**Background**
University labs and automation teams build mobile robots by putting an arm, cameras or shelves on a ready-made base. They need a battery-driven, wheeled base that travels in any direction without turning first. They buy it from a catalogue, bolt on their equipment and connect their computer.

**Goals**
- Carry 50 kg, spread over the top, at 1 m/s or more in every direction, and turn on the spot.
- Climb a 1 in 20 ramp with that load.
- Cross taped-down cables 3 mm high at walking pace without a hard knock to the payload.
- Run for 10 hours with 10 kg aboard, on a 24 V battery that one person changes without tools.
- Sense obstacles all round.
- Give the payload 5 V and 12 V at 5 A each, and battery voltage. Talk to the host by CAN and RS232.

**Constraints**
- Turn within a 700 mm circle; height at most 270 mm; mass at most 35 kg; 30 mm clear of the floor between the wheels.
- At least 12 M5 fixing points on top, usable without opening the base.
- When the stop button is pressed or power fails, stop a fully laden base within 1.5 m, without relying on software.
- Dock with our existing charging station. It has a flat upright face, 160 x 60 mm, with two contact pads 60 mm apart, 25 mm tall and centred 165 mm above the floor. It charges at 5 A and guides by 38 kHz infrared.
- Indoor use. Dust and mop water from the floor must not reach the electronics.
- 100 a year. Making cost at most €3,500; tooling at most €25,000 in all.
- We assemble, machine and test in house. We buy from foundries, forges, moulders, sheet-metal and printing shops, extruders, spring and gear makers, platers and board assemblers.

**Design reasoning**

**What 80 kg asks of the wheels**

I allow 30 kg for the base, so the laden robot weighs 80 kg. On three wheels that is 80 × 9.81 / 3 = 262 N each. The ramp needs 785 × 0.05 = 39 N, and rolling drag at an assumed 2% adds 16 N, so the drives must push 55 N in their weakest direction.

**Three wheels or four**

| Question | Chosen | Alternative | Why the alternative loses |
|---|---|---|---|
| Wheels | three double-row omni wheels at 120° | four mecanum wheels | a fourth motor, gearbox and arm works against the cost aim |
| Motor position | 40.5 mm above the axle, through a spur pair | in line with the axle | the plate under the motor's lead would hang below 32 mm, and 20 mm of travel leaves less than 12 |
| Body | two sand-cast shells and a ring | pressure die castings | dies over half a metre wide would use up the tooling money |
| Ride | sprung arms | rigid axles | three wheels always touch the floor, but each ridge would strike the payload |

Three wheels cost stability. At a wheel circle of 264 mm radius, the support triangle's sides lie 132 mm from the centre, or 124 mm when the wheels stand on their inner rows; four wheels would give 187 mm.

The wheel is 152.4 mm across. The deck ends 89 mm above it, so with the same stack above it a 203 mm wheel would make the base 292 mm high and break the 270 mm limit.

**A round wheel made of rollers**

Each row has six rollers, 30 mm across and 44 mm long, whose treads follow the wheel's circle. One roller covers about 32° of rim. With the rows half a pitch apart, each needs to cover only 30°, so there is always tread on the floor. Both rows use the same cast star, one turned over: its rollers stand 15° from its screw holes, which gives the 30° shift.

**Drive: 90 W per wheel**

A 90 W motor at 7,000 rpm gives 0.123 N m. The 26:1 gearhead and the 34/20 spur pair make 44.2:1. At 79% efficiency the wheel gets 4.3 N m rated and 8.2 N m at the 8 A peak.

- **Push:** 4.3 / 0.0762 = 56 N a wheel. In the weakest direction the three add up to 1.5 times that, 85 N, against 55 N needed.
- **Speed:** 7,000 / 44.2 = 158 rpm, or 1.26 m/s at the rim. That is also the slowest direction.
- **Bearings:** at full bump the spring puts about 550 N on the wheel. On the outer row this loads the outer 6002 bearing with 550 × 84.5 / 28 = 1,660 N; its static rating is about 2.8 kN, which leaves 378 N at the wheel for the bump rubber's share. The rubber's force has yet to be asked of the damper's maker.

The spur pair runs inside the swing arm, closed by the motor plate. The wheel shaft has a bearing on each side of the gear, so the gearhead carries no wheel load.

**Soft enough for instruments, stiff enough for 50 kg**

The arm pivots 104 mm to the side of the axle, and the damper stands 44 mm from the pivot. A 130 N/mm spring therefore acts as 130 × (44/104)² = 23 N/mm at the wheel. The payload sinks the body 164 / 23 = 7 mm. The rubber is met at 16 mm and the damper bottoms at 20 mm, so 9 mm of free travel remains for bumps.

**Keeping the floor out**

The motors lie in tunnels that open below the tub, outside the electronics' space. A belly plate covers the tunnels up to the gear cases. Each motor has one lead, which hangs in a slack loop, moves with the arm and plugs into a sealed socket in the tunnel roof. The waist band, damper caps, rear panel and dock apron are bedded on sealant, and a cord gasket seals the cover.

**Materials and processes at 100 a year**

| Pieces | Material | Process | What it asks of the shape |
|---|---|---|---|
| Tub, cover, waist band | A356 | sand cast, then milled | 5 mm shell walls, draft, 2 mm stock on machined faces |
| Wheel stars | A356 | investment cast, then milled | stock in hub and roller pockets |
| Swing arms, motor plates, damper caps, dock plate | 6061-T6 | milled | rounded pocket corners |
| Pads, bezels, panel, switch surround, dock apron, hatch, hood, belly and hub plates | 5052-H32 | laser cut; hood also bent | flat outlines |
| Shafts, drive flanges | C45 | turned | shoulders, keyways |
| Pinions, gears | 42CrMo4 | hobbed, hardened | hubs smaller than the tooth root |
| Roller treads | TPU | injected round the core | arc that parts at mid-length |
| Roller cores, spacers, spring collars | 6061-T6 | turned | bores reached from the ends |
| Contacts, sleeves | brass, acetal | turned | stepped profiles |
| Suspension and contact springs | spring steel, stainless steel 304 | coiled | closed ends |
| Dock window, hatch seal | acrylic, foam | laser cut | flat outlines |
| Circuit boards | FR4 | assembled outside | holes that match their seats |

Gearmotors, dampers, bearings, battery, connectors, switches, display, deck label, sixteen ultrasonic sensors and fasteners are bought.

**Power, stopping and docking**

The 24 V, 23.8 Ah pack slides through a side hatch onto a blind-mate socket; two captive thumb screws hold the hatch. Current passes a 20 A fuse to the power board, which has the 5 V and 12 V converters, and then to three servo drives. The controller handles CAN and RS232, and reads the ultrasonic sensors in one chain round the cover.

The stop button opens a relay loop. Each drive's relay then shorts its motor through 2.2 ohm, also when power is lost. At top speed that is up to 21.4 V / 2.2 ohm = 9.7 A, or about 246 N in all. As the force falls with speed, the stopping distance is 80 × 1.26² / 246 = 0.5 m, and longer with winding resistance or in faster directions.

At the dock, plungers touch first at 29 mm from the plate's back, sprung contacts at 28 mm, and rigid horns stop the base at 26 mm.

**Building and servicing it**

1. Fill the stars with rollers; build each arm with its shaft, gears and motor.
2. Lift the arms in from below, fit the pivot screws, and lower the dampers through the roof.
3. Fit the wheels, plug in the motors and close the belly plate.
4. Fit the boards, battery hood and cables, then the band with its panel, and the dock.
5. Plug in and screw down the finished cover, then slide in the battery.

Three screws release a wheel's two rows. A motor is unplugged from below with the cover still on.

**Against the brief**

| Target | Verdict |
|---|---|
| 50 kg at 1 m/s, turning on the spot | met by calculation, 1.26 m/s in the slowest direction; three wheels driven alike turn it on the spot |
| Turn within 700 mm | met, 603 mm over the rollers |
| Height, mass | height met, 241 mm against 270 mm; mass not shown: the 30 kg allowed leaves 5 kg for motor brakes and low sensors, and all pieces have to be added up with them |
| 30 mm clearance | met, 41 mm under the gear cases at full bump |
| 1 in 20 ramp | met by calculation, 85 N against 55 N |
| 3 mm cables | to be tested; 9 mm of free travel is left |
| 10 hours | to be tested; 24 × 23.8 / 40 W = 14.3 h at the estimated draw, without brake coils and low sensors |
| Battery change without tools | met, two thumb screws and a 2.75 kg pack that plugs itself in |
| Sensing all round | missed near the floor; sensors on every side and corner, but 220 mm up, so they may miss low obstacles, such as a foot; a second row, sealed and low on the tub, must see these, on a larger 5 V supply; its height and its places between hatch, dock and wheels are to be found by test |
| Payload supplies, CAN, RS232 | provided; full load to be tested |
| 12 M5 points | met, 18 in closed bushes |
| Stop in 1.5 m | to be tested on the level, 0.5 m from 1.26 m/s before winding resistance; missed on the ramp, where it can creep on |
| Docking | heights met: contacts at 169 mm empty, 162 mm laden, on pads that reach from 152.5 to 177.5 mm; charging at 5 A, and guidance by the 38 kHz infrared board behind the dock window, to be tested |
| Dust and mop water | to be tested; only thread lock closes the holes of the pivot and damper cap screws, and the charging contacts slide in unsealed sleeves; any that leak need a seal |
| Making cost, tooling | not costed; prices for pieces, labour and tooling have to be added up against €3,500 and €25,000 before release; three drives, sand casting and one star for both rows serve them |

Weak spots, all still open:
- There is no holding brake. Without power, the base creeps on a slope. Each motor needs a spring-applied brake, released only while the stop loop is closed, that stops the laden base on the ramp within 1.5 m. Room in the tunnels has to be found. Over 10 hours the battery's seven 3.4 Ah cells in parallel leave 24 × 7 × 3.4 / 10 − 40 = 17 W for three coils and the low sensors, to be checked against the coils chosen; 2.6 Ah cells would leave only 3.7 W.
- Sideways, a wheel climbs on a 15 mm radius roller. A 3 mm cable then needs about 0.75 of the wheel load, and more near a roller's end, so the base must arrive moving. If it stalls or jolts in the test, the rollers must be larger.
- The payload must be spread. All 50 kg on one rear corner pad can tip the base: 50 × 89 against 30 × 124 kg mm on the inner rows. A label in the middle of the deck is there to limit how far off centre and how high the payload's centre of gravity may lie, but its figures are still missing. Whether a tall payload tips in a hard stop has to be worked out for them, with the motor brakes chosen.
- A hard stop with full load may use 15 mm of wheel travel, an estimate still to be tested. A bump then meets the rubber. If that knocks the payload, brake resistors above 2.2 ohm, and motor brakes no stronger than the ramp needs, must soften the stop.
- Drives and payload share 20 A, so the controller holds the drives back. The speed left at full payload current is to be worked out.
- The stop button sits below deck level in the rear notch, where a large payload can cover it. The host's lead can bring in further buttons, and the base won't drive without that lead. We supply that lead with each base, with a stop button in it to fix within reach on the payload.

Not yet in the model that follows:
- Motor brakes and low sensors: these affect the tub and hold up the model's release.
- The figures on the deck's label: the model can be released without them, but no base may be delivered without them.
- The host's lead with its stop button: the model can be released without it, but no base may be delivered without it.

design.py (build123d, millimetres) builds the pieces and their assembly, and ends with product, the parts list, where each made piece names the folder of its shop programs. Its other words: bodies: what moves as one, the first standing still; joins: how the copies of a body hold; joints: a tree, each at 0 in the pose drawn; stops: copies that meet at the end of a range; loops: pins that close a linkage; couples: gears, screws, belts and cables; rolls: how it runs on the floor; springs: their two ends; cables: drawn only; order: each copy with the way it comes from, and how far; show: about six seconds of the product at work; along: threaded on before the wire is fixed; bends: pressed aside as the other moves; carries: the load of its use; yearly: how many are made in a year; spec: the ratings, loads, sizes and flows of such a product; drives: what moves each axis; tools: tool points with their payload; tolerances: datums, sizes and fits that matter, by piece. Part 1 of 3:

FILE: design.py
"""A holonomic robot base on three sprung, double-row omni wheels."""
import functools
import math

from build123d import *


# Body: a regular hexagon. Bearings are angles from +x; r runs outward along a bearing, t across it.
FLAT, CORNER_R = 266, 50
SIDES = (30, 90, 150, 210, 270, 330)
CORNERS = (0, 60, 120, 180, 240, 300)
FRONT, REAR = 270, 90
TUB_BOTTOM, TUB_TOP, BAND_TOP, FLANGE_TOP, DECK, PLINTH_TOP = 69, 187, 200, 204, 237, 238
WALL, DRAFT, STOCK, CAST_R = 5, 1.5, 2, 3  # of the sand castings
EDGE_BREAK = 0.3  # on the cut edges of band, cover flange and belly plate that a hand meets
TUB_FLAT = 263
TUB_FLOOR = TUB_BOTTOM + WALL
CORNER_SCREW_R, COLUMN_R = 290, 6.5
CORNER_THREAD, BOSS_THREAD, PANEL_THREAD = 15, 7, 7
REAR_SCREWS = [(-49, 258), (49, 258)]
CLEAR = {2: 2.4, 3: 3.4, 4: 4.5, 5: 5.5, 6: 6.6, 8: 8.5}
PITCH = {2: 0.4, 3: 0.5, 4: 0.7, 5: 0.8, 6: 1, 8: 1.25}

# Wheel wells, open below. Hand +1 has the arm's pivot at +t.
MODULES = {"left": (210, 1), "rear": (REAR, -1), "right": (330, -1)}
ARCH_R, ARCH_Z, ARCH_BACK = 88, 89, 224
RELIEF_END, RELIEF_TOP, RELIEF_R, RELIEF_BACK = 124, 95, 20, 237.5  # the way to the pivot screw
TUNNEL_HALF, TUNNEL_TOP = 41, 166
CHAMBER_BACK, CHAMBER_FRONT, CHAMBER_END = 181, 235, 91  # room for the damper
LUG_BACK, LUG_END, LUG_TOP = 185, 127, 104  # the block that holds the pivot
FORK_END, FORK_TOP, FORK_R, FORK_PLAY = 122, 96.5, 6.5, 0.1  # the fork's roof stops the arm at the pivot's height
FORK_LEAD, PIVOT_MOUTH, PIVOT_SINK = 1, RELIEF_BACK + 1, 13  # lead-ins for the arm and its screw
CAP_SEAT, CAP_HOLE, CAP_SCREW = 180, 35, 23
BULKHEAD_R, BULKHEAD_SEAT, BULKHEAD_SINK, BULKHEAD_PAD, BULKHEAD_TOP, PLUG_L = 21, 169, 22, 80, 172, 40  # the motors' leads plug in here
BELLY_T, BELLY_HALF, BELLY_END, BELLY_SCREW, BELLY_INNER, BELLY_BOSS = 1.5, 64, 178, (162, 58), 68, 82  # the plate under the tunnels

# Cover
COVER_FLAT, SKIRT_FLAT, SKIRT_CORNER, SKIRT_DRAFT, DECK_EDGE_R = 265, 260, 277, 2, 6
BOSS_BLEND, SKIRT_ROOT_R = 3, 2
BOSS_GAP = 53  # the flange's upper chamfer stops for each side boss
NOTCH_HALF, NOTCH_FRONT, NOTCH_R, NOTCH_CUT = 42.5, 126, 12, 18
RIB, RIB_DEPTH, RIBS_Y, RIB_X = 4, 12, (-125, -25, 100), 88
SENSOR_Z, SENSOR_M, SENSOR_WALL, BOSS_R, BOSS_LEAN, CORNER_FACE, BEZEL_T = 220, 18, 12, 16.5, 4, 281, 1
SIDE_SENSORS = [(FRONT, -50), (FRONT, 50), (330, -50), (330, 50), (30, 0), (REAR, -80), (REAR, 80), (150, 0), (210, -50), (210, 50)]
PAD_L, PAD_W, PAD_T, PAD_R, PAD_HOLES, PAD_ROW, PAD_OUT, SQUARE_OUT = 96, 40, 3, 3, 80, 130, 162, 133
LONG_PADS = [(0, -1.5 * PAD_ROW)] + [(x, y * PAD_ROW) for y in (-0.5, 0.5) for x in (-PAD_OUT, 0, PAD_OUT)]
SQUARE_PADS = [(x, y * PAD_ROW) for y in (-1.5, 1.5) for x in (-SQUARE_OUT, SQUARE_OUT)]
INSERTS = [(x + s * PAD_HOLES / 2, y) for x, y in LONG_PADS for s in (-1, 1)] + SQUARE_PADS
PLINTH_LEDGE, PLINTH_SLOPE = 0.3, 45  # a pad's seat has sloping sides, so that facing leaves no square edge
HOLLOW_L, HOLLOW_W, HOLLOW_DEPTH = 56, 36, 2  # under each long pad's seat, between its nuts, to keep the deck's wall even
INSERT_M, INSERT_HEAD, INSERT_L, INSERT_THREAD = 8, 11, 14, 10
LABEL_L, LABEL_W, LABEL_T = 100, 60, 0.25  # in the middle of the deck, between the pads

# Waist band and rear panel
BAND_INSET, CORD_INSET, CORD_D, GROOVE_W, GROOVE_DEPTH = 11, 2.5, 2.5, 3, 2
SEAM_Z, SEAM_DEPTH = 194.8, 0.4  # a vee of 90 degrees
STATION_R, STATION_HALF, STATION_DOWEL, STATION_SCREW = 249, 7, 18, 30  # a dowel and a screw over each front arch set the band
BAND_DOWEL_L, BAND_DOWEL_DOWN, DOWEL_HOLE, DOWEL_HOLE_DEPTH, BAND_THREAD = 24, 5, 4.4, 7.5, 9
HATCHWAY_HALF, HATCHWAY_FRONT, HATCHWAY_BACK = 25, 133, 254  # the band's opening under the panel
PANEL_HALF, PANEL_T = 41.5, 2
PANEL_SCREWS = [(x, y) for y in (138, 214) for x in (-30, 30)]
SWITCH_Y, SWITCH_CUT, SURROUND = 208, (22, 28.5), (36, 38)
DISPLAY_Y, DISPLAY_CUT = 241, (33, 21)
STOP_AT, CHARGER_AT, OUTLET_AT, DATA_AT = (-13, 146), (13, 146), (-13, 172), (13, 172)
OUTLET_PINS = 10
SOCKET_M, SOCKET_HOLE, SOCKET_NUT_T, STOP_STROKE = 16, 16.5, 2, 3  # GX16 sockets, stop button and fuse holder take the same hole and nut

# Charging dock: x across, y up from the plate's middle, z forward
DOCK_Z, DOCK_L, DOCK_H, DOCK_T, APRON_HALF, APRON_BOTTOM, APRON_T = 174, 140, 40, 9, 79, 153, 2
HORN_BASE, HORN_TIP, HORN_L, HORN_H = 11, 5, 17, 19
WINDOW_Y, WINDOW_L, WINDOW_H, WINDOW_T, WINDOW_R = 11, 105, 10, 2, 3
CONTACT_X, PLUNGER_X, CONTACT_Y, DOCK_SCREW = 30, 48, -5, (65, 9)
SLEEVE_D, SLEEVE_L, CONTACT_HEAD, CONTACT_TIP, PLUNGER_M, PLUNGER_L = 11, 15, 9, 4, 12, 20
# The station's face meets the plungers, then the sprung contacts, and stops on the horns
CONTACT_STROKE, PLUNGER_STROKE, CONTACT_HEAD_L, CONTACT_D, CONTACT_PLAY = 3, 4, 7, 5, 0.1
SLEEVE_SPIGOT, SLEEVE_PRESS, SLEEVE_BACK, SPRING_BORE = 8, 0.06, 1.5, 7.8
CONTACT_SPRING_D, CONTACT_WIRE, CONTACT_COILS, CONTACT_SPRING_L, CONTACT_SPRING_FREE = 7.5, 0.7, 3, 8, 10
CONTACT_CLIP, CONTACT_LAND, BULLET_D, BULLET_L = (4, 0.75), 1.5, 4, 8  # DIN 6799 groove, and a pin for a 4 mm bullet socket
HEAD_Z = DOCK_T + SLEEVE_L + CONTACT_TIP - CONTACT_HEAD_L
CONTACT_END = -SLEEVE_BACK - CONTACT_CLIP[1] - CONTACT_LAND - BULLET_L
EYE_SLOT, EYE_POCKET, EYE_DEPTH, EYE_SCREW = (84, 7), (106, 13), 2.8, 47  # for the infrared board
DOCK_PORT, DOCK_WIRE_Y, DOCK_NOTCH = 15, 8.8, (20, 9)  # the notch passes the infrared board's lead with its plug

# Battery bay
BATTERY_BAY, BATTERY_W, BATTERY_H, BATTERY_BACK, BATTERY_FRONT = 150, 140, 74, 108, 260
SEAT_Z, BOSS_D, RUNNER_T, RUNNER_FROM, RUNNER_TO = 81, 10, 45, 120, 248
RAMP_FOOT, RAMP_ANGLE, BATTERY_NOSE = 76, 20, 2  # the runners start below the hatch's sill
HATCH_Z, HATCH_OPENING, HATCH_SIZE, HATCH_T, HATCH_SCREW = 120, (146, 80), (184, 94), 3, 82
HATCH_LUG, THUMB_WAIST, THUMB_THREAD, THUMB_SINK, CLINCH_HOLE = 14, 12, 6, 6.5, 5.4  # a thumb screw leaves the tub before it meets its retaining nut
FUSE_AT = (108, 30)  # beside the hatch
FOAM_T, FOAM_SQUEEZED, FOAM_OPENING, FOAM_STOP_D = 3, 2, (120, 80), 8  # the foam's two ends also press the battery home
HOOD_T, HOOD_FROM, HOOD_TO, HOOD_FOOT, HOOD_TONGUE, HOOD_LIP, HOOD_HOLE = 1.5, 112, 235, 90, 60, 101, 5
FLARE_L, FLARE_ANGLE, FLARE_INSET = 8, 30, 6  # the lips round the hood's mouth
BUFFER_D, BUFFER_H, BUFFER_AT = 12, 4, (45, 20)
HOOD_HALF, HOOD_TOP, HOOD_BACK = BATTERY_W / 2 + 1, SEAT_Z + BATTERY_H + 1, BATTERY_BACK - BUFFER_H
HOOD_SCREWS = [(r, t) for r in (130, 228) for t in (-82, 82)]
PLUG_Z, PLUG_CUT, PLUG_SCREW, PLUG_FLANGE = 121, (24, 12), 17, 7

# Boards, with the places of their plugs
BOARD_T, BOARD_INSET, CONTROLLER_Z = 1.6, 4, 178
DRIVE_BOARD, DRIVE_BAY, DRIVE_R = (128, 48), 30, (122, 172, 222)
POWER_BOARD, POWER_R, POWER_PROP = (150, 124), 172, (-4, -15)
CONTROL_BOARD, CONTROL_R = (110, 64), 118
DOCK_BOARD, DOCK_BOARD_T, DOCK_PADS = (104, 12), 1, (0, DOCK_WIRE_Y - WINDOW_Y)
TIE_BASE, TIE_D, TIE_Z = 12.5, 15, 11.5
DRIVE_PLUGS = {"power": (58, 0), "motor": (0, -17), "encoder": (-48, -19), "bus in": (-59, 0), "bus out": (-46, 18)}
POWER_PLUGS = {"battery": (33, -50), "drive 1": (-68, -12), "drive 2": (-68, 4), "drive 3": (-68, 20), "outlet": (68, 8), "charger": (68, -24), "dock": (68, -40), "switch": (26, -14), "control": (68, 40)}
CONTROL_PLUGS = {"power": (-34, 26), "bus": (-49, 0), "data": (-32, -26), "stop": (-15, -26), "display": (-2, -26), "sonar": (18, -26), "dock": (49, 0), "plunger 1": (24, 26), "plunger 2": (37, 26)}

# Omni wheel: z along the axle from the wheel's middle plane
WHEEL_D, WHEEL_CIRCLE, ROW, ROLLERS = 152.4, 264, 16, 6
AXLE_Z = WHEEL_D / 2
ROLLER_D, ROLLER_L = 30, 44
ROLLER_CIRCLE = (WHEEL_D - ROLLER_D) / 2
CORE_D, CORE_BORE, BEARING_RECESS = 19, 14, 0.5
SPACER_L, SPACER_BORE, SPACER_FLANGE, SPACER_FLANGE_T = 22.5, 4.2, 10, 0.9  # two meet in each roller, and make its hollow axle
SPACER_BOND = 0.02  # the gap for the retaining compound that keeps each in its bearing, with no load on the balls
ROLLER_BEARING, SHAFT_BEARING = (8, 16, 5), (15, 32, 9)  # 688 and 6002
BEARING_FLOOR = ROLLER_L / 2 - BEARING_RECESS - ROLLER_BEARING[2]
EAR_IN, EAR_OUT, EAR_R, EAR_HOLE, STAR_R = SPACER_L + 0.05, 27.5, 6.5, 4.2, 72.5
POCKET_FLOOR, POCKET_CORNER, POCKET_R, FORK_ROOT_R = 44.7, 50, 3.2, 2
HUB_T, HUB_R, HUB_BORE, HUB_CIRCLE, HUB_PLATE_D, HUB_PLATE_T, HUB_PLATE_HOLE, DISH_R = 11, 29, 26, 36, 55, 3, 16.5, 52
STAGGER = 90 / ROLLERS  # each star stands this far from its screws, so the rows are half a pitch apart
DRIVE_FLANGE_D, DRIVE_FLANGE_T, DRIVE_FLANGE_END = 50, 8, 5
SHAFT_WASHER = (6.4, 17, 3)  # DIN 6340, hardened: it bridges the bore and clamps the flange on the shaft's collar
WHEEL_TURN = {"left": 27, "rear": 0, "right": 49}

# Swing arm: x toward the pivot and y up from the axle, z outward from the joint face
ARM_R, ARM_T, PLATE_T = 200, 30, 12
WHEEL_Z = WHEEL_CIRCLE - ARM_R
PIVOT, PIVOT_D, BUSH_D, BUSH_L, BUSH_FLANGE, PIVOT_SHOULDER = (104, 7), 10, 12, 10, 1, 40
CASE_HALF, CASE_BOTTOM, CASE_TOP, CASE_R, BAR_W, BAR_ROOT_R = 34, -32, 62, 14, 24, 8
CASE_SCREWS = [(-27, -22), (27, -22), (-26, 53), (26, 53)]
CASE_DOWELS = [(-27, 27), (27, 27)]
MODULE, GEAR_TEETH, PINION_TEETH, BACKLASH = 1.5, 34, 20, 0.08
CENTRES = MODULE * (GEAR_TEETH + PINION_TEETH) / 2
GEAR_ROOM, PINION_ROOM, ROOM_DEPTH, ROOM_R, LIP_D = 28.5, 18.5, 19, 3, 27
GEAR_W, GEAR_L, GEAR_HUB, GEAR_SHIM = 12, 17, 26, 1
PINION_W, PINION_L, PINION_HUB, PINION_SEAT = 13, 20.5, 22, 5
SHAFT_D, SHAFT_FIT, COLLAR_D, COLLAR_L, CLIP_GROOVE, CLIP_SLOT = 15, 0.02, 20, 4, 14.3, 1.1  # DIN 471 groove
COLLAR_Z = ROOM_DEPTH + SHAFT_BEARING[2]
SHAFT_END, SHAFT_THREAD = WHEEL_Z + DRIVE_FLANGE_END - 0.5, 16
SHAFT_KEY, SHAFT_KEY_DEPTH, SHAFT_KEYS = 5, 3, ((9.5, 12), (50, 25))  # DIN 6885: (middle, length)
GEARHEAD_D, GEARHEAD_L, GEARHEAD_PILOT, GEARHEAD_CIRCLE, GEARHEAD_RATIO, MOTOR_SINK, MOTOR_SINK_D = 42, 48, 25, 35, 26, 4.5, 7.5
OUTPUT_D, OUTPUT_L, OUTPUT_KEY, OUTPUT_KEY_DEPTH, OUTPUT_KEY_Z = 12, 25, 4, 2.5, 15
MOTOR_D, MOTOR_L, ENCODER_L, BOOT_AT, BOOT_TIP = 35, 71, 22, 11, 22.5
BUMP = 20  # wheel travel; unladen, the springs just hold the dampers at full length
DOWEL_D, DOWEL_DEPTH, CASE_THREAD, PRESS, LIGHT_PRESS, SLIP = 4, 12, 10, 0.02, 0.01, 0.01

# Damper: z from its lower eye
DAMPER_X, DAMPER_L, DAMPER_D, EYE_D, EYE_W, EYE_GAP, PIN_D, PIN_SHOULDER, EYE_ROOM = 60, 92, 18, 12, 10, 10.4, 6, 16, 26
SPRING_SEAT, SPRING_L, SPRING_FREE, SPRING_D, SPRING_WIRE, SPRING_COILS, SEAT_D, ADJUSTER_T = 20, 50, 51.5, 29.6, 5.3, 4.25, 30, 6
TOMMY_D, TOMMY_DEPTH, TOMMY_HOLES = 3, 3.5, 4
EYE_FLOOR, PIN_SINK_D, LEAD_IN = EYE_D / 2 + 2, 11, 0.5
BAR_SLOPE = math.degrees(math.atan2(PIVOT[1], PIVOT[0] - DAMPER_X))
STROKE, FREE_STROKE, BUMPER_T, GUIDE_T, PISTON_L = 8.5, 6.8, 5, 5, 12  # the last 4 of the wheel's travel are on the rubber, and then the piston bottoms
DAMPER_FOOT = SPRING_SEAT + BUMPER_T + FREE_STROKE
CAP_SIZE, CAP_T, CAP_R, CAP_SPIGOT, CAP_PILOT, CAP_SINK, LUG_W, LUG_INNER = (60, 42), 5, 8, 2, CAP_HOLE - 0.2, 11.2, 16, 12.5
CAP_EYE = CAP_SEAT - AXLE_Z - DAMPER_L
DAMPER_R = ARM_R + ARM_T / 2

UP, DOWN = (Align.CENTER, Align.CENTER, Align.MIN), (Align.CENTER, Align.CENTER, Align.MAX)


def tan(angle):
    return math.tan(math.radians(angle))


def polar(radius, angle, t=0):
    c, s = math.cos(math.radians(angle)), math.sin(math.radians(angle))
    return radius * c - t * s, radius * s + t * c


def facing(bearing, r, t=0, z=0):
    """An upright plane that looks outward along a bearing: x across, y up."""
    return Plane((*polar(r, bearing, t), z), x_dir=(*polar(1, bearing + 90), 0), z_dir=(*polar(1, bearing), 0))


def board_holes(size):
    return [(sx * (size[0] / 2 - BOARD_INSET), sy * (size[1] / 2 - BOARD_INSET)) for sx in (-1, 1) for sy in (-1, 1)]


def spot(place, *point):
    return tuple(round(v, 3) for v in (place * Pos(*point)).position)


def way(place, *direction):
    return tuple(round(v, 6) for v in (place * Pos(*direction)).position - place.position)


BAY = Rot(0, 0, BATTERY_BAY)
HATCH = Location(facing(BATTERY_BAY, TUB_FLAT - (TUB_TOP + STOCK - HATCH_Z) * tan(DRAFT), 0, HATCH_Z)) * Rot(DRAFT, 0, 0)
THUMBS, FUSE = [HATCH * Pos(s * HATCH_SCREW, 0) for s in (-1, 1)], HATCH * Pos(*FUSE_AT)
DOCK = Location(facing(FRONT, FLAT, 0, DOCK_Z))
DRIVES = [Rot(0, 0, DRIVE_BAY) * Pos(r, 0, SEAT_Z) * Rot(0, 0, -90) for r in DRIVE_R]
POWER = Rot(0, 0, FRONT) * Pos(POWER_R, 0, SEAT_Z) * Rot(0, 0, -90)
CONTROL = Rot(0, 0, MODULES["left"][0]) * Pos(CONTROL_R, 0, CONTROLLER_Z)
POWER_HOLES = [*board_holes(POWER_BOARD), POWER_PROP]
BOARD_SEATS = [spot(p, *h) for p, holes in [*((d, board_holes(DRIVE_BOARD)) for d in DRIVES), (POWER, POWER_HOLES), (CONTROL, board_holes(CONTROL_BOARD))] for h in holes]
HOOD_SEATS = [spot(BAY, r, t, SEAT_Z) for r, t in HOOD_SCREWS]
CORNER_SCREWS = [polar(CORNER_SCREW_R, a) for a in CORNERS]
STATIONS = [(bearing, -hand) for bearing, hand in (MODULES["left"], MODULES["right"])]
BAND_DOWELS, BAND_SCREWS = ([polar(STATION_R, bearing, side * t) for bearing, side in STATIONS] for t in (STATION_DOWEL, STATION_SCREW))
BULKHEADS = [polar(BULKHEAD_R, bearing) for bearing, _ in MODULES.values()]
BELLY_SCREWS = [p for bearing, _ in MODULES.values() for p in (polar(BELLY_SCREW[0], bearing, -BELLY_SCREW[1]), polar(BELLY_SCREW[0], bearing, BELLY_SCREW[1]), polar(BELLY_INNER, bearing + 60))]
SENSOR_FACES = [facing(a, COVER_FLAT, t, SENSOR_Z) for a, t in SIDE_SENSORS] + [facing(a, CORNER_FACE, 0, SENSOR_Z) for a in CORNERS]
FORK_IN, FORK_OUT = ARM_R - BUSH_FLANGE - FORK_PLAY, ARM_R + ARM_T + BUSH_FLANGE + FORK_PLAY
FORKS = [Location(facing(bearing, FORK_IN, hand * PIVOT[0], AXLE_Z + PIVOT[1])) for bearing, hand in MODULES.values()]
CAPS = [Rot(0, 0, bearing) * Pos(DAMPER_R, hand * DAMPER_X, CAP_SEAT) * Rot(0, 0, -90) for bearing, hand in MODULES.values()]


# ---------------------------------------------------------------- shared features

def turned(*profile):
    """A round piece from its half section of (radius, z)."""
    with BuildPart() as piece:
        with BuildSketch(Plane.XZ):
            Polygon(*profile, align=None)
        revolve(axis=Axis.Z)
    return piece.part


def ring(bore, outside, length, edge=0):
    a, b = bore / 2, outside / 2
    if edge:
        return turned((a, 0), (b - edge, 0), (b, edge), (b, length - edge), (b - edge, length), (a, length))
    return turned((a, 0), (b, 0), (b, length), (a, length))


def tapped_depth(d, thread):
    """How deep the tap drill's full diameter goes under a blind thread."""
    return thread + 3 * PITCH[d]


def tapped(d, thread):
    """What a blind tapped hole takes away, down from z = 0."""
    core, depth = (d - PITCH[d]) / 2, tapped_depth(d, thread)
    return turned((0, 0), (d / 2, 0), (d / 2, -thread), (core, -thread), (core, -depth), (0, -depth - core / tan(59)))


def drilled(d, depth, mouth):
    """What a blind hole with a lead-in takes away, down from z = 0."""
    return turned((0, 0), (mouth / 2, 0), (d / 2, (d - mouth) / 2), (d / 2, -depth), (0, -depth - d / 2 / tan(59)))


def countersink(mouth):
    return turned((0, 0), (mouth / 2, 0), (0, -mouth / 2))


def hexagon(flat):
    """The body's plan, `flat` from the centre to each side."""
    with BuildSketch() as plan:
        RegularPolygon(flat, 6, major_radius=False)
        fillet(plan.vertices(), CORNER_R - FLAT + flat)
    return plan.sketch


def drafted(plan, start, end, angle=DRAFT, edge=0):
    """A plan drawn from one height to another, narrowing by its draft, with the far edge rounded."""
    with BuildPart() as block:
        extrude(Pos(0, 0, start) * plan, amount=abs(end - start), dir=(0, 0, 1 if end > start else -1), taper=angle)
        if edge:
            fillet(block.faces().sort_by(Axis.Z)[-1 if end > start else 0].edges(), edge)
    return block.part


def oblong(x0, x1, y0, y1, radius):
    with BuildSketch() as plan:
        with Locations(((x0 + x1) / 2, (y0 + y1) / 2)):
            RectangleRounded(abs(x1 - x0), abs(y1 - y0), radius)
    return plan.sketch


def cast_boss(d, floor, top, angle=4, root=2):
    """A round boss that stands on a floor, with a fillet at its root."""
    foot = d / 2 + (top - floor) * tan(angle)
    with BuildPart() as boss:
        with BuildSketch(Plane.XZ) as section:
            Polygon((0, floor - 1), (foot + root + 1, floor - 1), (foot + root + 1, floor), (foot, floor), (d / 2, top), (0, top), align=None)
            fillet(section.vertices().sort_by_distance((foot, floor))[0], root)
        revolve(axis=Axis.Z)
    return boss.part


def cast_rib(start, end, width, floor, top, root=2):
    """A straight rib that stands on a floor or hangs from a roof, with fillets at its root."""
    way_up, run = (1 if top > floor else -1), Vector(*end) - Vector(*start)
    foot = width / 2 + abs(top - floor) * tan(SKIRT_DRAFT)
    with BuildPart() as rib:
        with BuildSketch(Plane((*start, floor), x_dir=Vector(0, 0, way_up).cross(run), z_dir=run)) as section:
            Polygon((0, -1), (foot + root + 1, -1), (foot + root + 1, 0), (foot, 0), (width / 2, abs(top - floor)), (0, abs(top - floor)), align=None)
            fillet(section.vertices().sort_by_distance((foot, 0))[0], root)
            mirror(about=Plane.YZ)
        extrude(amount=run.length)
    return rib.part


# ---------------------------------------------------------------- tub

def tunnel_plan(grow):
    """The three motor tunnels with their damper chambers."""
    corners = []
    for bearing, hand in sorted(MODULES.values()):
        half, back, front, end = TUNNEL_HALF + grow, CHAMBER_BACK - grow, CHAMBER_FRONT + grow, CHAMBER_END + grow
        side = [(front, -half), (front, end), (back, end), (back, half)]
        side = side if hand > 0 else [(r, -t) for r, t in reversed(side)]
        corners += [polar(r, bearing, t) for r, t in [*side, (half / tan(60), half)]]
    inside = [k % 5 == 4 or math.hypot(*p) < CHAMBER_BACK + 10 for k, p in enumerate(corners)]
    with BuildSketch() as plan:
        Polygon(*corners, align=None)
        for corner, hollow in zip(corners, inside):
            fillet(plan.vertices().sort_by_distance(corner)[0], 12 - grow if hollow else 8 + grow)
    return plan.sketch


def well_barrel(section, back, edge):
    """A section across the axle, run outward from a drafted back wall."""
    with BuildPart() as barrel:
        extrude(Plane.YZ.offset(back - 10) * section, amount=FLAT + 30 - back, dir=(1, 0, 0))
        split(bisect_by=Plane((back, 0, TUB_BOTTOM), z_dir=(1, 0, -tan(DRAFT))))
        fillet([e for e in barrel.faces().sort_by(Axis.X)[0].edges() if e.center().Z > TUB_BOTTOM - 9], edge)
    return barrel.part


def arch_section(grow):
    radius, low = ARCH_R + grow, TUB_BOTTOM - 10
    x, z = polar(radius, DRAFT)
    foot = x + (ARCH_Z + z - low) * tan(DRAFT)
    with BuildSketch() as section:
        with BuildLine():
            ThreePointArc((x, ARCH_Z + z), (0, ARCH_Z + radius), (-x, ARCH_Z + z))
            Polyline((-x, ARCH_Z + z), (-foot, low), (foot, low), (x, ARCH_Z + z))
        make_face()
    return section.sketch


def relief_section(hand, grow):
    top, end, low = RELIEF_TOP + grow, RELIEF_END + grow, TUB_BOTTOM - 10
    with BuildSketch() as section:
        Polygon(*[(hand * t, z) for t, z in ((40, low), (end + 1, low), (end, top), (42, top))][::hand], align=None)
        fillet(section.vertices().sort_by_distance((hand * end, top))[0], RELIEF_R + grow)
        fillet(section.vertices().sort_by_distance((hand * 42, top))[0], 10)
    return section.sketch


def fork_plan(hand, stock=0):
    return oblong(FORK_IN + stock, FORK_OUT - stock, hand * (CHAMBER_END - 20), hand * (FORK_END - stock), FORK_R - min(stock, 0))


def cap_pad(hand):
    return oblong(DAMPER_R - CAP_SIZE[1] / 2 - 1, DAMPER_R + CAP_SIZE[1] / 2 + 1, hand * (DAMPER_X - CAP_SIZE[0] / 2 - 1), hand * (DAMPER_X + CAP_SIZE[0] / 2 + 1), CAP_R)


def station_plan(bearing, side, end=STATION_SCREW):
    """A lug on the inside of the rim, for the band's dowel and screw."""
    return Rot(0, 0, bearing) * oblong(STATION_R - STATION_HALF, TUB_FLAT - 1, side * (STATION_DOWEL - STATION_HALF), side * (end + STATION_HALF), 4)


def battery_runner(side):
    with BuildPart() as runner:
        add(drafted(oblong(RUNNER_FROM, RUNNER_TO, side * RUNNER_T - 2.2, side * RUNNER_T + 2.2, 1.5), TUB_FLOOR - 1, SEAT_Z + STOCK, 2))
        split(bisect_by=Plane((RUNNER_TO, 0, RAMP_FOOT), z_dir=(tan(RAMP_ANGLE), 0, 1)), keep=Keep.BOTTOM)
    return runner.part


def hatch_opening():
    with BuildPart() as opening:
        with BuildSketch(Plane(HATCH).offset(-WALL - 3)):
            RectangleRounded(*HATCH_OPENING, 4)
        extrude(amount=WALL + 6)
    return opening.part


def in_each_module(feature):
    """A feature of the wheel wells, turned to each of them, in its hand."""
    return [Rot(0, 0, bearing) * feature(hand) for bearing, hand in MODULES.values()]


@functools.cache
def tub_room():
    """The inside of the tub as cast: what its walls, humps and bosses leave."""
    top, low = TUB_TOP + STOCK, TUB_BOTTOM - 1
    with BuildPart() as humps:
        add(drafted(tunnel_plan(WALL), low, TUNNEL_TOP + WALL, edge=CAST_R + WALL))
        with Locations((0, 0, TUB_FLOOR)):
            Box(3 * FLAT, 3 * FLAT, 2 * WALL, align=DOWN)
        fillet(humps.faces().filter_by(Plane.XY).group_by(Axis.Z)[1][0].inner_wires()[0].edges(), CAST_R)
    with BuildPart() as room:
        add(drafted(hexagon(TUB_FLAT - WALL), top, TUB_FLOOR, edge=CAST_R))
        add(humps.part, mode=Mode.SUBTRACT)
        add(in_each_module(lambda hand: well_barrel(arch_section(WALL), ARCH_BACK - WALL, CAST_R + WALL)), mode=Mode.SUBTRACT)
        add(in_each_module(lambda hand: well_barrel(relief_section(hand, WALL), RELIEF_BACK - WALL, CAST_R)), mode=Mode.SUBTRACT)
        add(in_each_module(lambda hand: drafted(oblong(LUG_BACK, RELIEF_BACK + 2, hand * CHAMBER_END / 2, hand * LUG_END, 9), low, LUG_TOP, edge=CAST_R + 2)), mode=Mode.SUBTRACT)
        add(in_each_module(lambda hand: drafted(cap_pad(hand), TUNNEL_TOP - 6, CAP_SEAT + STOCK)), mode=Mode.SUBTRACT)
        bosses = [Pos(x, y) * cast_boss(BOSS_D, TUB_FLOOR if z == SEAT_Z else TUNNEL_TOP + WALL, z + STOCK) for x, y, z in BOARD_SEATS + HOOD_SEATS]
        columns = [Pos(x, y) * cast_boss(2 * COLUMN_R, TUB_FLOOR - 1, top + 1, DRAFT, 0.5) for x, y in CORNER_SCREWS]
        bosses += [Pos(x, y) * cast_boss(BOSS_D, TUB_FLOOR, BELLY_BOSS) for x, y in BELLY_SCREWS]
        lugs = [BAY * drafted(oblong(TUB_FLAT - HATCH_LUG - 3, TUB_FLAT, side * HATCH_SCREW - 6.5, side * HATCH_SCREW + 6.5, 4), TUB_FLOOR - 1, HATCH_Z + 8) for side in (-1, 1)]
        lugs += [drafted(station_plan(*station), TUNNEL_TOP, top + 1) for station in STATIONS]
        runners = [BAY * battery_runner(side) for side in (-1, 1)]
        add([cast_boss(BULKHEAD_PAD, TUNNEL_TOP + WALL, BULKHEAD_TOP + STOCK), *bosses, *columns, *lugs, *runners], mode=Mode.SUBTRACT)
    return room.part


@functools.cache
def tub_body():
    """The outside of the tub as cast, solid, with the wheel wells and motor tunnels that open below."""
    top, low = TUB_TOP + STOCK, TUB_BOTTOM - 1
    with BuildPart() as body:
        add(drafted(hexagon(TUB_FLAT), top, TUB_BOTTOM, edge=CAST_R))
        add(in_each_module(lambda hand: well_barrel(arch_section(0), ARCH_BACK, CAST_R)), mode=Mode.SUBTRACT)
        add(in_each_module(lambda hand: well_barrel(relief_section(hand, 0), RELIEF_BACK, CAST_R)), mode=Mode.SUBTRACT)
        walls = [body.faces().sort_by_distance((*polar(FLAT, bearing), TUB_TOP))[0] for bearing, _ in MODULES.values()]
        fillet([e for wall in walls for e in wall.edges() if e.bounding_box().max.Z < TUB_TOP and e.center().Z > TUB_BOTTOM + CAST_R + 1], CAST_R)  # the arches' lips
        add(drafted(oblong(-APRON_HALF, APRON_HALF, APRON_T - FLAT - STOCK - 0.6, -TUB_FLAT + 3, 2), top, APRON_BOTTOM))
        add(drafted(tunnel_plan(0), low, TUNNEL_TOP, edge=CAST_R), mode=Mode.SUBTRACT)
        add(in_each_module(lambda hand: drafted(fork_plan(hand, STOCK), low, FORK_TOP - STOCK)), mode=Mode.SUBTRACT)
    return body.part


def make_tub():
    with BuildPart() as tub:
        add(tub_body())
        add(tub_room(), mode=Mode.SUBTRACT)
        add(hatch_opening(), mode=Mode.SUBTRACT)
        with Locations((0, 0, TUB_TOP)):
            Box(3 * FLAT, 3 * FLAT, 10, align=UP, mode=Mode.SUBTRACT)
        with BuildSketch(facing(FRONT, FLAT - APRON_T, 0, DOCK_Z)):
            Rectangle(3 * APRON_HALF, 2 * DOCK_H)
        extrude(amount=10, mode=Mode.SUBTRACT)
        with Locations(*BOARD_SEATS, *HOOD_SEATS):
            Cylinder(BOSS_D / 2 + 1, STOCK + 1, align=UP, mode=Mode.SUBTRACT)
        with Locations(*[BAY * Pos((RUNNER_FROM + RUNNER_TO) / 2, side * RUNNER_T, SEAT_Z) for side in (-1, 1)]):
            Box(RUNNER_TO - RUNNER_FROM + 2, 8, STOCK + 1, align=UP, mode=Mode.SUBTRACT)
        with Locations(*BOARD_SEATS):
            add(tapped(3, BOSS_THREAD), mode=Mode.SUBTRACT)
        with Locations(*HOOD_SEATS):
            add(tapped(4, BOSS_THREAD), mode=Mode.SUBTRACT)
        with Locations(*[(x, y, TUB_TOP) for x, y in CORNER_SCREWS]):
            add(tapped(5, CORNER_THREAD), mode=Mode.SUBTRACT)
        with Locations(*[(x, y, TUB_TOP) for x, y in BAND_SCREWS]):
            add(tapped(4, BAND_THREAD), mode=Mode.SUBTRACT)
        with Locations(*[(x, y, TUB_TOP) for x, y in BAND_DOWELS]):
            add(drilled(DOWEL_HOLE, DOWEL_HOLE_DEPTH, DOWEL_HOLE + 1), mode=Mode.SUBTRACT)
        with Locations(*[Location((x, y, TUB_BOTTOM), (180, 0, 0)) for x, y in BELLY_SCREWS]):
            add(tapped(4, BOSS_THREAD + 1), mode=Mode.SUBTRACT)
        with Locations((0, 0, BULKHEAD_TOP)):
            Cylinder(BULKHEAD_PAD / 2 + 1, STOCK + 1, align=UP, mode=Mode.SUBTRACT)
        with Locations(*[(x, y, BULKHEAD_TOP) for x, y in BULKHEADS]):
            CounterBoreHole(SOCKET_HOLE / 2, BULKHEAD_SINK / 2, BULKHEAD_TOP - BULKHEAD_SEAT, WALL + 2)
        add(in_each_module(lambda hand: drafted(fork_plan(hand, -FORK_LEAD), TUB_BOTTOM, TUB_BOTTOM + FORK_LEAD + 1, 45)), mode=Mode.SUBTRACT)
        add(in_each_module(lambda hand: drafted(fork_plan(hand), TUB_BOTTOM - 1, FORK_TOP, 0)) + in_each_module(lambda hand: drafted(cap_pad(hand), CAP_SEAT, CAP_SEAT + STOCK + 1, 0)), mode=Mode.SUBTRACT)
        for d, across in ((CAP_HOLE, [0]), (5, [-CAP_SCREW, CAP_SCREW])):
            with Locations(*[cap * Pos(x, 0) for cap in CAPS for x in across]):
                Hole(d / 2, CAP_SEAT - TUNNEL_TOP + 1)
        with Locations(*FORKS):
            Cylinder((PIVOT_D + 0.03) / 2, PIVOT_SHOULDER, align=UP, mode=Mode.SUBTRACT)
            Cylinder(4, FORK_IN - LUG_BACK + 2, align=DOWN, mode=Mode.SUBTRACT)
            with Locations((0, 0, PIVOT_MOUTH - FORK_IN)):
                add(countersink(PIVOT_SINK), mode=Mode.SUBTRACT)
        add([DOCK * Pos(x, y) * Cylinder(d / 2, 12, align=DOWN, mode=Mode.PRIVATE) for x, y, d in dock_ports()], mode=Mode.SUBTRACT)
        with Locations(DOCK * Pos(0, TUB_TOP - DOCK_Z)):
            Box(DOCK_NOTCH[0], 2 * DOCK_NOTCH[1], 12, align=DOWN, mode=Mode.SUBTRACT)
        with Locations(*THUMBS):
            Cylinder(CLEAR[4] / 2, THUMB_SINK, align=DOWN, mode=Mode.SUBTRACT)
            Cylinder(2, HATCH_LUG + 3, align=DOWN, mode=Mode.SUBTRACT)
        with Locations(FUSE):
            Cylinder(SOCKET_HOLE / 2, 2 * WALL + 2, mode=Mode.SUBTRACT)
    return tub.part


def dock_ports():
    """The holes behind the dock plate, as (x, y, diameter)."""
    return [*((s * x, CONTACT_Y, DOCK_PORT) for s in (-1, 1) for x in (CONTACT_X, PLUNGER_X)), *((s * DOCK_SCREW[0], DOCK_SCREW[1], 4) for s in (-1, 1))]


def belly_plan():
    with BuildSketch() as plan:
        with PolarLocations(BELLY_END / 2, len(MODULES), REAR):
            Rectangle(BELLY_END, 2 * BELLY_HALF)
        fillet(plan.vertices().group_by(SortBy.DISTANCE)[0], 20)
        fillet(plan.vertices().group_by(SortBy.DISTANCE)[-1], 8)
        with Locations(*BELLY_SCREWS):
            Circle(HOOD_HOLE / 2, mode=Mode.SUBTRACT)
    return plan.sketch


def make_belly_plate():
    """Closes the three motor tunnels from below."""
    with BuildPart() as plate:
        extrude(belly_plan(), amount=BELLY_T, dir=(0, 0, 1))
        chamfer([edge for face in plate.faces().filter_by(Plane.XY) for edge in face.outer_wire().edges()], EDGE_BREAK)
    return plate.part


# ---------------------------------------------------------------- cover and waist band

@functools.cache
def skirt_plan(inset=0):
    """The cover's twelve sides, and the rear notch with its cut corners."""
    flat, corner, half, front = SKIRT_FLAT - inset, SKIRT_CORNER - inset, NOTCH_HALF + inset, NOTCH_FRONT - inset
    t = 2 * corner - flat * math.sqrt(3)
    cut = NOTCH_CUT - inset * (2 - math.sqrt(2))
    notch = [(half + cut, flat), (half, flat - cut), (half, front), (-half, front), (-half, flat - cut), (-half - cut, flat)]
    corners = [p for a in SIDES for p in (polar(flat, a, -t), *(notch if a == REAR else ()), polar(flat, a, t))]
    with BuildSketch() as plan:
        Polygon(*corners, align=None)
        for p in corners:
            fillet(plan.vertices().sort_by_distance(p)[0], NOTCH_R + inset if p[1] == front else max(14 - inset, 3))
    return plan.sketch


def sensor_face(drop):
    """An arch round a sensor, widening down to `drop` below its axis."""
    x, y = polar(BOSS_R, BOSS_LEAN)
    foot = x + (y + drop) * tan(BOSS_LEAN)
    with BuildSketch() as face:
        with BuildLine():
            ThreePointArc((x, y), (0, BOSS_R), (-x, y))
            Polyline((-x, y), (-foot, -drop), (foot, -drop), (x, y))
        make_face()
    return face.sketch


def sensor_boss():
    drop = SENSOR_Z - BAND_TOP + STOCK
    with BuildPart() as boss:
        extrude(Pos(0, 0, -12) * sensor_face(drop), amount=16, dir=(0, 0, 1))
        split(bisect_by=Plane((0, -drop, STOCK + 0.6), z_dir=(0, -tan(DRAFT), -1)))
    return boss.part


@functools.cache
def cover_room():
    """The inside of the cover as cast, between its ribs."""
    under, far = DECK - WALL, FLAT + 30
    ribs = [((-far, y), (far, y)) for y in RIBS_Y] + [((x, -far), (x, RIBS_Y[-1])) for x in (-RIB_X, RIB_X)]
    with BuildPart() as room:
        add(drafted(skirt_plan(WALL), BAND_TOP - STOCK, under, SKIRT_DRAFT, CAST_R))
        with Locations(*LONG_PADS):
            add(drafted(oblong(-HOLLOW_L / 2, HOLLOW_L / 2, -HOLLOW_W / 2, HOLLOW_W / 2, 8), under, under + HOLLOW_DEPTH, 60))
        for start, end in ribs:
            add(cast_rib(start, end, RIB, under, under - RIB_DEPTH), mode=Mode.SUBTRACT)
        add([drafted(station_plan(*station, STATION_DOWEL), under + 1, BAND_TOP - STOCK - 1) for station in STATIONS], mode=Mode.SUBTRACT)
    return room.part


@functools.cache
def cover_body():
    """The outside of the cover as cast, solid, with its sensor bosses and pad seats."""
    low, foot = BAND_TOP - STOCK, PLINTH_LEDGE + (PLINTH_TOP - DECK + 1) * tan(PLINTH_SLOPE)
    with BuildSketch() as flange:
        add(hexagon(COVER_FLAT + 10))
        add(oblong(-NOTCH_HALF - 0.5, NOTCH_HALF + 0.5, NOTCH_FRONT - 0.5, FLAT + 50, NOTCH_R), mode=Mode.SUBTRACT)
    with BuildPart() as body:
        add(drafted(skirt_plan(), low, DECK, SKIRT_DRAFT, DECK_EDGE_R))
        with Locations(*SENSOR_FACES):
            add(sensor_boss())
        fillet([e for e in body.edges(Select.NEW) if e.center().Z > BAND_TOP], BOSS_BLEND)
        add(drafted(flange.sketch, low, FLANGE_TOP, SKIRT_DRAFT))
        fillet([e for e in body.edges(Select.NEW) if abs(e.center().Z - FLANGE_TOP) < 0.01], SKIRT_ROOT_R)
        add(drafted(hexagon(COVER_FLAT + STOCK + 0.4), low, DECK + 1), mode=Mode.INTERSECT)
        for length, places in ((PAD_L, LONG_PADS), (PAD_W, SQUARE_PADS)):
            with Locations(*places):
                add(drafted(oblong(-length / 2 - foot, length / 2 + foot, -PAD_W / 2 - foot, PAD_W / 2 + foot, PAD_R + foot), DECK - 1, PLINTH_TOP + 1.5, PLINTH_SLOPE))
    return body.part


def cover_outline():
    """What milling leaves of the cover: its two faces and its outline, with the flange's edges broken."""
    low = FLANGE_TOP - EDGE_BREAK
    with BuildPart() as upper_chamfer:
        add(drafted(hexagon(COVER_FLAT + 1), low, low + 1, 0))
        add(drafted(hexagon(COVER_FLAT), low, low + 1, 45), mode=Mode.SUBTRACT)
        with Locations(*[polar(COVER_FLAT, bearing, t) for bearing, t in SIDE_SENSORS]):
            Cylinder(BOSS_GAP / 2, DECK, align=UP, mode=Mode.SUBTRACT)
    with BuildPart() as outline:
        add(drafted(hexagon(COVER_FLAT), BAND_TOP, PLINTH_TOP, 0))
        chamfer(outline.faces().sort_by(Axis.Z)[0].edges(), EDGE_BREAK)
        add(upper_chamfer.part, mode=Mode.SUBTRACT)
    return outline.part


def make_cover():
    with BuildPart() as cover:
        add(cover_body())
        add(cover_room(), mode=Mode.SUBTRACT)
        add(cover_outline(), mode=Mode.INTERSECT)
        with Locations(*[facing(a, CORNER_FACE, 0, FLANGE_TOP) for a in CORNERS]):
            Box(3 * BOSS_R, 3 * BOSS_R, 10, align=(Align.CENTER, Align.MIN, Align.MIN), mode=Mode.SUBTRACT)
        with Locations(*SENSOR_FACES):
            Cylinder(SENSOR_M / 2, SENSOR_WALL + 2, align=DOWN, mode=Mode.SUBTRACT)  # M18 x 1
        with Locations(*[(x, y, FLANGE_TOP) for x, y in CORNER_SCREWS + REAR_SCREWS]):
            Hole(CLEAR[5] / 2, 5)
        with Locations(*[(x, y, PLINTH_TOP) for x, y in INSERTS]):
            Hole(CLEAR[INSERT_M] / 2, WALL + 2)
        with Locations(*[Location((x, y, BAND_TOP), (180, 0, 0)) for x, y in BAND_DOWELS]):
            add(drilled(DOWEL_HOLE, DOWEL_HOLE_DEPTH, DOWEL_HOLE + 1), mode=Mode.SUBTRACT)
    return cover.part


def band_openings():
    with BuildSketch() as middle:
        add(skirt_plan(BAND_INSET))
        add([station_plan(*station) for station in STATIONS], mode=Mode.SUBTRACT)
        fillet(middle.vertices(Select.LAST).filter_by(lambda v: math.hypot(v.X, v.Y) > STATION_R), 2)
    return middle.sketch, oblong(-HATCHWAY_HALF, HATCHWAY_HALF, HATCHWAY_FRONT, HATCHWAY_BACK, 6)


@functools.cache
def band_casting():
    low, top = TUB_TOP - STOCK, BAND_TOP + STOCK
    with BuildPart() as band:
        add(drafted(hexagon(FLAT + STOCK), top, low))
        for opening in band_openings():
            add(drafted(opening, low, top, SKIRT_DRAFT), mode=Mode.SUBTRACT)
    return band.part


def make_waist_band():
    with BuildPart() as band:
        for face in (TUB_TOP, BAND_TOP):  # the chamfers of the two halves meet in the seam line
            with BuildPart() as half:
                add(drafted(hexagon(FLAT), SEAM_Z, face, 0))
                for z, width in ((SEAM_Z, SEAM_DEPTH), (face, EDGE_BREAK)):
                    chamfer(half.edges().filter_by_position(Axis.Z, z - 0.01, z + 0.01), width)
        add(band_casting(), mode=Mode.INTERSECT)
        with BuildSketch(Plane.XY.offset(BAND_TOP)):  # the gasket's groove
            add(skirt_plan(CORD_INSET - GROOVE_W / 2))
            add(skirt_plan(CORD_INSET + GROOVE_W / 2), mode=Mode.SUBTRACT)
        extrude(amount=-GROOVE_DEPTH, mode=Mode.SUBTRACT)
        for d, places in ((CLEAR[5], CORNER_SCREWS), (5, REAR_SCREWS), (CLEAR[4], BAND_SCREWS), (DOWEL_D - PRESS, BAND_DOWELS)):
            with Locations(*[(x, y, BAND_TOP) for x, y in places]):
                Hole(d / 2, BAND_TOP - TUB_TOP)
        with Locations(*[(x, y, BAND_TOP) for x, y in PANEL_SCREWS]):
            add(tapped(3, PANEL_THREAD), mode=Mode.SUBTRACT)
    return band.part


def make_cover_gasket():
    path = skirt_plan(CORD_INSET).wire()
    with BuildPart() as cord:
        with BuildSketch(Plane(path @ 0, z_dir=path % 0)):
            Circle(CORD_D / 2)
        sweep(path=path)
    return cord.part


def pad(length, holes):
    with BuildPart() as plate:
        with BuildSketch():
            RectangleRounded(length, PAD_W, PAD_R)
        extrude(amount=PAD_T)
        with Locations(*[(x, 0, PAD_T) for x in holes]):
            CounterSinkHole(CLEAR[INSERT_M] / 2, INSERT_HEAD / 2, counter_sink_angle=90)
    return plate.part


def make_long_pad():
    return pad(PAD_L, (-PAD_HOLES / 2, PAD_HOLES / 2))


def make_square_pad():
    return pad(PAD_W, (0,))


def make_payload_label():
    with BuildPart() as label:
        with BuildSketch():
            RectangleRounded(LABEL_L, LABEL_W, PAD_R)
        extrude(amount=LABEL_T)
    return label.part


def make_pad_insert():
    a, b = INSERT_M / 2, INSERT_HEAD / 2
    return turned((2.5, 0), (b, 0), (a, a - b), (a, 0.6 - INSERT_L), (a - 0.6, -INSERT_L), (0, -INSERT_L), (0, -INSERT_THREAD - 2), (2.1, -INSERT_THREAD - 1.5), (2.1, -INSERT_THREAD), (2.5, -INSERT_THREAD))


def bezel(drop):
    with BuildPart() as plate:
        with BuildSketch():
            add(sensor_face(drop))
            Circle(SENSOR_M / 2 + 0.15, mode=Mode.SUBTRACT)
        extrude(amount=BEZEL_T)
    return plate.part


def make_side_bezel():
    return bezel(SENSOR_Z - BAND_TOP - 0.3)


def make_corner_bezel():
    return bezel(SENSOR_Z - FLANGE_TOP - 0.3)


def make_range_sensor():
    a = SENSOR_M / 2
    return turned((0, 1.6), (6.5, 1.6), (6.5, 0.8), (8, 0.8), (8, 2), (10, 2), (11.5, 0.8), (11.5, 0), (a, 0), (a, -17), (8, -18), (8, -24), (4, -24), (4, -28), (0, -28))


# ---------------------------------------------------------------- rear panel

def make_rear_panel():
    with BuildPart() as panel:
        with BuildSketch() as plan:
            with Locations((0, (NOTCH_FRONT + 1 + FLAT) / 2)):
                Rectangle(2 * PANEL_HALF, FLAT - NOTCH_FRONT - 1)
            fillet(plan.vertices().group_by(Axis.Y)[0], NOTCH_R - 1)
            fillet(plan.vertices().group_by(Axis.Y)[-1], 1.5)
            for y, size in ((SWITCH_Y, SWITCH_CUT), (DISPLAY_Y, DISPLAY_CUT)):
                with Locations((0, y)):
                    Rectangle(*size, mode=Mode.SUBTRACT)
            for d, places in ((SOCKET_HOLE, [STOP_AT, CHARGER_AT, OUTLET_AT, DATA_AT]), (CLEAR[3], PANEL_SCREWS)):
                with Locations(*places):
                    Circle(d / 2, mode=Mode.SUBTRACT)
        extrude(amount=PANEL_T)
    return panel.part


def make_switch_surround():
    with BuildPart() as surround:
        with BuildSketch():
            RectangleRounded(*SURROUND, 10)
            Rectangle(SWITCH_CUT[0], SWITCH_CUT[1] + 1.2, mode=Mode.SUBTRACT)
        extrude(amount=BEZEL_T)
    return surround.part


def make_switch_housing():
    w, length = SWITCH_CUT
    with BuildPart() as housing:
        with BuildSketch():
            RectangleRounded(25, 31, 1)
        extrude(amount=2.2)
        Box(w - 0.3, length - 0.3, 17, align=DOWN)
        with BuildSketch(Plane.YZ):  # snap wedges
            Polygon((length / 2 - 0.2, -3), (length / 2 - 0.2, -11), (length / 2 + 0.55, -3.1), align=None)
            mirror(about=Plane.YZ)
        extrude(amount=5, both=True)
        with Locations((0, 0, -5.6)):
            Box(w - 1.7, length - 2.3, 10, align=UP, mode=Mode.SUBTRACT)
        with Locations(Location((0, 0, 1.1), (0, 90, 0))):
            Cylinder(0.65, w - 0.8, mode=Mode.SUBTRACT)
        with Locations(*[(x, y, -17) for x in (-5.5, 5.5) for y in (-10, 0)]):  # solder lugs
            Box(4.8, 0.8, 5, align=DOWN)
    return housing.part


def make_switch_rocker():
    r = SWITCH_CUT[1] / 2 - 1.3
    with BuildPart() as rocker:
        with BuildSketch(Plane.YZ):
            Circle(r)
            Polygon((0, 1.4), (-r, 1.4 + r * tan(8)), (-r, -2), (r, -2), (r, 1.4 + r * tan(8)), align=None, mode=Mode.INTERSECT)
        extrude(amount=SWITCH_CUT[0] / 2 - 1, both=True)
        Cylinder(0.6, SWITCH_CUT[0] - 0.9, rotation=(0, 90, 0))
    return rocker.part


def make_display():
    w, h = DISPLAY_CUT
    with BuildPart() as display:
        Box(w + 3, h + 3, 1.2, align=UP)
        with Locations((0, 0, 0.8)):
            Box(w - 3, h - 3, 1, align=UP, mode=Mode.SUBTRACT)
        Box(w - 0.3, h - 0.3, 11, align=DOWN)
        with BuildSketch(Plane.XZ):  # snap wedges
            Polygon((w / 2 - 0.2, -PANEL_T), (w / 2 - 0.2, -9), (w / 2 + 0.5, -PANEL_T - 0.1), align=None)
            mirror(about=Plane.YZ)
        extrude(amount=4, both=True)
    return display.part


def make_socket(pins, live=False):
    """A live socket has its contacts sunk in the insulator, in place of bare pins."""
    a, face = SOCKET_M / 2, 10 if live else 1
    with BuildPart() as socket:
        add(turned((0, face), (5.6, face), (5.6, 0), (6.6, 0), (6.6, 11.5), (a - 0.4, 11.5), (a, 11.1), (a, 0), (9.5, 0), (9.5, -2.5), (a, -2.5), (a, -7.5), (0, -7.5)))
        with Locations((0, 0, -12)):
            with PolarLocations(4.2, pins):
                Cylinder(0.75, 21.5, align=UP)
        if live:
            with Locations((0, 0, face)):
                with PolarLocations(4.2, pins):
                    Hole(0.8, 8)
    return socket.part

def make_motor_plug():
    """Plug and coupling ring as one, on the socket's origin."""
    a = SOCKET_M / 2
    return turned((0, 10), (5.7, 10), (5.7, 1), (6.45, 1), (6.45, 11.5), (a, 11.5), (a, 5.5), (9.5, 5.5), (9.5, 15), (8.5, 15), (8.5, 30), (6, 33), (6, PLUG_L), (0, PLUG_L))


def make_stop_switch():
    a, floor = SOCKET_M / 2, -2 - STOP_STROKE
    with BuildPart() as switch:
        add(turned((0, floor), (6, floor), (6, 0), (5, 0), (5, 4), (9, 4), (9.5, 3.5), (9.5, 0), (a, 0), (a, -8), (7, -9), (7, -15), (0, -15)))
        with Locations((0, -1.5, -15), (0, 1.5, -15)):
            Box(2.8, 0.5, 4, align=DOWN)
    return switch.part


def make_stop_button():
    return turned((0, -2), (5.9, -2), (5.9, 0), (4.9, 0), (4.9, 8), (11, 8), (11, 12), (9.5, 14), (5, 15.5), (0, 16))


def make_fuse_holder():
    a = SOCKET_M / 2
    with BuildPart() as holder:
        add(turned((0, 8), (6.5, 8), (7, 7.5), (7, 2), (10, 2), (10, 0), (a, 0), (a, -11), (7, -12), (7, -30), (0, -30)))
        with Locations((0, 0, 7)):
            Box(1.2, 10, 2, align=UP, mode=Mode.SUBTRACT)
        with Locations((-4, 0, -30), (4, 0, -30)):
            Box(0.8, 6.3, 8, align=DOWN)
    return holder.part


# ---------------------------------------------------------------- charging dock

def make_dock_plate():
    with BuildPart() as plate:
        Box(DOCK_L, DOCK_H, DOCK_T, align=UP)
        with BuildSketch(Plane.XZ.offset(-CONTACT_Y)):  # guide horns
            end = DOCK_L / 2
            Polygon((end - HORN_BASE, DOCK_T), (end, DOCK_T), (end, DOCK_T + HORN_L), (end - HORN_TIP, DOCK_T + HORN_L), align=None)
            mirror(about=Plane.YZ)
        extrude(amount=HORN_H / 2, both=True)
        with BuildSketch(Plane.XY.offset(DOCK_T)):
            with Locations((0, WINDOW_Y)):
                RectangleRounded(WINDOW_L, WINDOW_H, WINDOW_R)
        extrude(amount=-WINDOW_T, mode=Mode.SUBTRACT)
        for size, depth in ((EYE_POCKET, EYE_DEPTH), (EYE_SLOT, DOCK_T)):
            with BuildSketch():
                with Locations((0, WINDOW_Y)):
                    RectangleRounded(*size, WINDOW_R)
            extrude(amount=depth, mode=Mode.SUBTRACT)
        for x, y, d in ((CONTACT_X, CONTACT_Y, SLEEVE_SPIGOT), (PLUNGER_X, CONTACT_Y, PLUNGER_M), (*DOCK_SCREW, CLEAR[4]), (EYE_SCREW, WINDOW_Y, 2)):
            with Locations((-x, y), (x, y)):
                Cylinder(d / 2, DOCK_T, align=UP, mode=Mode.SUBTRACT)
    return plate.part


def make_dock_apron():
    with BuildPart() as apron:
        with BuildSketch():
            add(oblong(-APRON_HALF, APRON_HALF, APRON_BOTTOM - DOCK_Z, TUB_TOP - DOCK_Z - 0.1, 1))
            for x, y, d in dock_ports():
                with Locations((x, y)):
                    Circle((CLEAR[4] if d == 4 else d) / 2, mode=Mode.SUBTRACT)
            with Locations((0, TUB_TOP - DOCK_Z)):
                RectangleRounded(DOCK_NOTCH[0], 2 * DOCK_NOTCH[1], 1, mode=Mode.SUBTRACT)
        extrude(amount=APRON_T)
    return apron.part


def make_dock_window():
    with BuildPart() as window:
        with BuildSketch():
            RectangleRounded(WINDOW_L - 0.4, WINDOW_H - 0.4, WINDOW_R - 0.2)
        extrude(amount=WINDOW_T)
    return window.part


def sleeve_profile():
    """From the dock plate's back, like the contact."""
    a, b = (SLEEVE_SPIGOT + SLEEVE_PRESS) / 2, SLEEVE_D / 2
    return [(a - 0.4, -SLEEVE_BACK), (a, 0.4 - SLEEVE_BACK), (a, DOCK_T), (b + 1, DOCK_T), (b + 1, DOCK_T + 3), (b, DOCK_T + 3), (b, DOCK_T + SLEEVE_L)]


def sleeve_bore():
    """A guide for the head, with the step that ends its stroke, and the spring's room."""
    a, b, step, seat = (CONTACT_HEAD + CONTACT_PLAY) / 2, SPRING_BORE / 2, HEAD_Z - CONTACT_STROKE, HEAD_Z - CONTACT_SPRING_L
    return [(a, DOCK_T + SLEEVE_L), (a, step), (b, step), (b, seat), ((CONTACT_D + 2 * CONTACT_PLAY) / 2, seat)]


def make_contact_sleeve():
    return turned((sleeve_bore()[-1][0], -SLEEVE_BACK), *sleeve_profile(), *sleeve_bore())


def contact_profile():
    a, b, pin, groove, tip = CONTACT_D / 2, CONTACT_HEAD / 2, BULLET_D / 2, -SLEEVE_BACK - CONTACT_CLIP[1], HEAD_Z + CONTACT_HEAD_L
    return [(pin - 0.5, CONTACT_END), (pin, CONTACT_END + 0.5), (pin, groove - CONTACT_LAND - a + pin), (a, groove - CONTACT_LAND), (a, groove), (CONTACT_CLIP[0] / 2, groove), (CONTACT_CLIP[0] / 2, -SLEEVE_BACK), (a, -SLEEVE_BACK),
            (a, HEAD_Z), (b - 0.3, HEAD_Z), (b, HEAD_Z + 0.3), (b, tip - 1), (b - 1, tip)]


def make_charging_contact():
    return turned((0, CONTACT_END), *contact_profile(), (0, HEAD_Z + CONTACT_HEAD_L))


def make_contact_spring():
    return ring(CONTACT_SPRING_D - 2 * CONTACT_WIRE, CONTACT_SPRING_D, CONTACT_SPRING_L)


def make_contact_clip():
    with BuildPart() as clip:
        with BuildSketch():
            Circle(4.5)
            Circle(CONTACT_CLIP[0] / 2, mode=Mode.SUBTRACT)
            Rectangle(5, 3.4, align=(Align.MIN, Align.CENTER), mode=Mode.SUBTRACT)
        extrude(amount=0.7)
    return clip.part


def make_dock_switch():
    a, floor = PLUNGER_M / 2, -4 - PLUNGER_STROKE
    return turned((0, floor), (3.5, floor), (3.5, -2), (2.35, -2), (2.35, 7.5), (2.8, 7.5), (4, 5.5), (6.5, 4.5), (7.5, 3), (7.5, 0), (a, 0), (a, -12), (5, -13), (5, -24), (0, -24))


def make_dock_plunger():
    return turned((0, PLUNGER_L), (1.5, PLUNGER_L), (2.3, PLUNGER_L - 1), (2.3, -2), (3.4, -2), (3.4, -4), (0, -4))
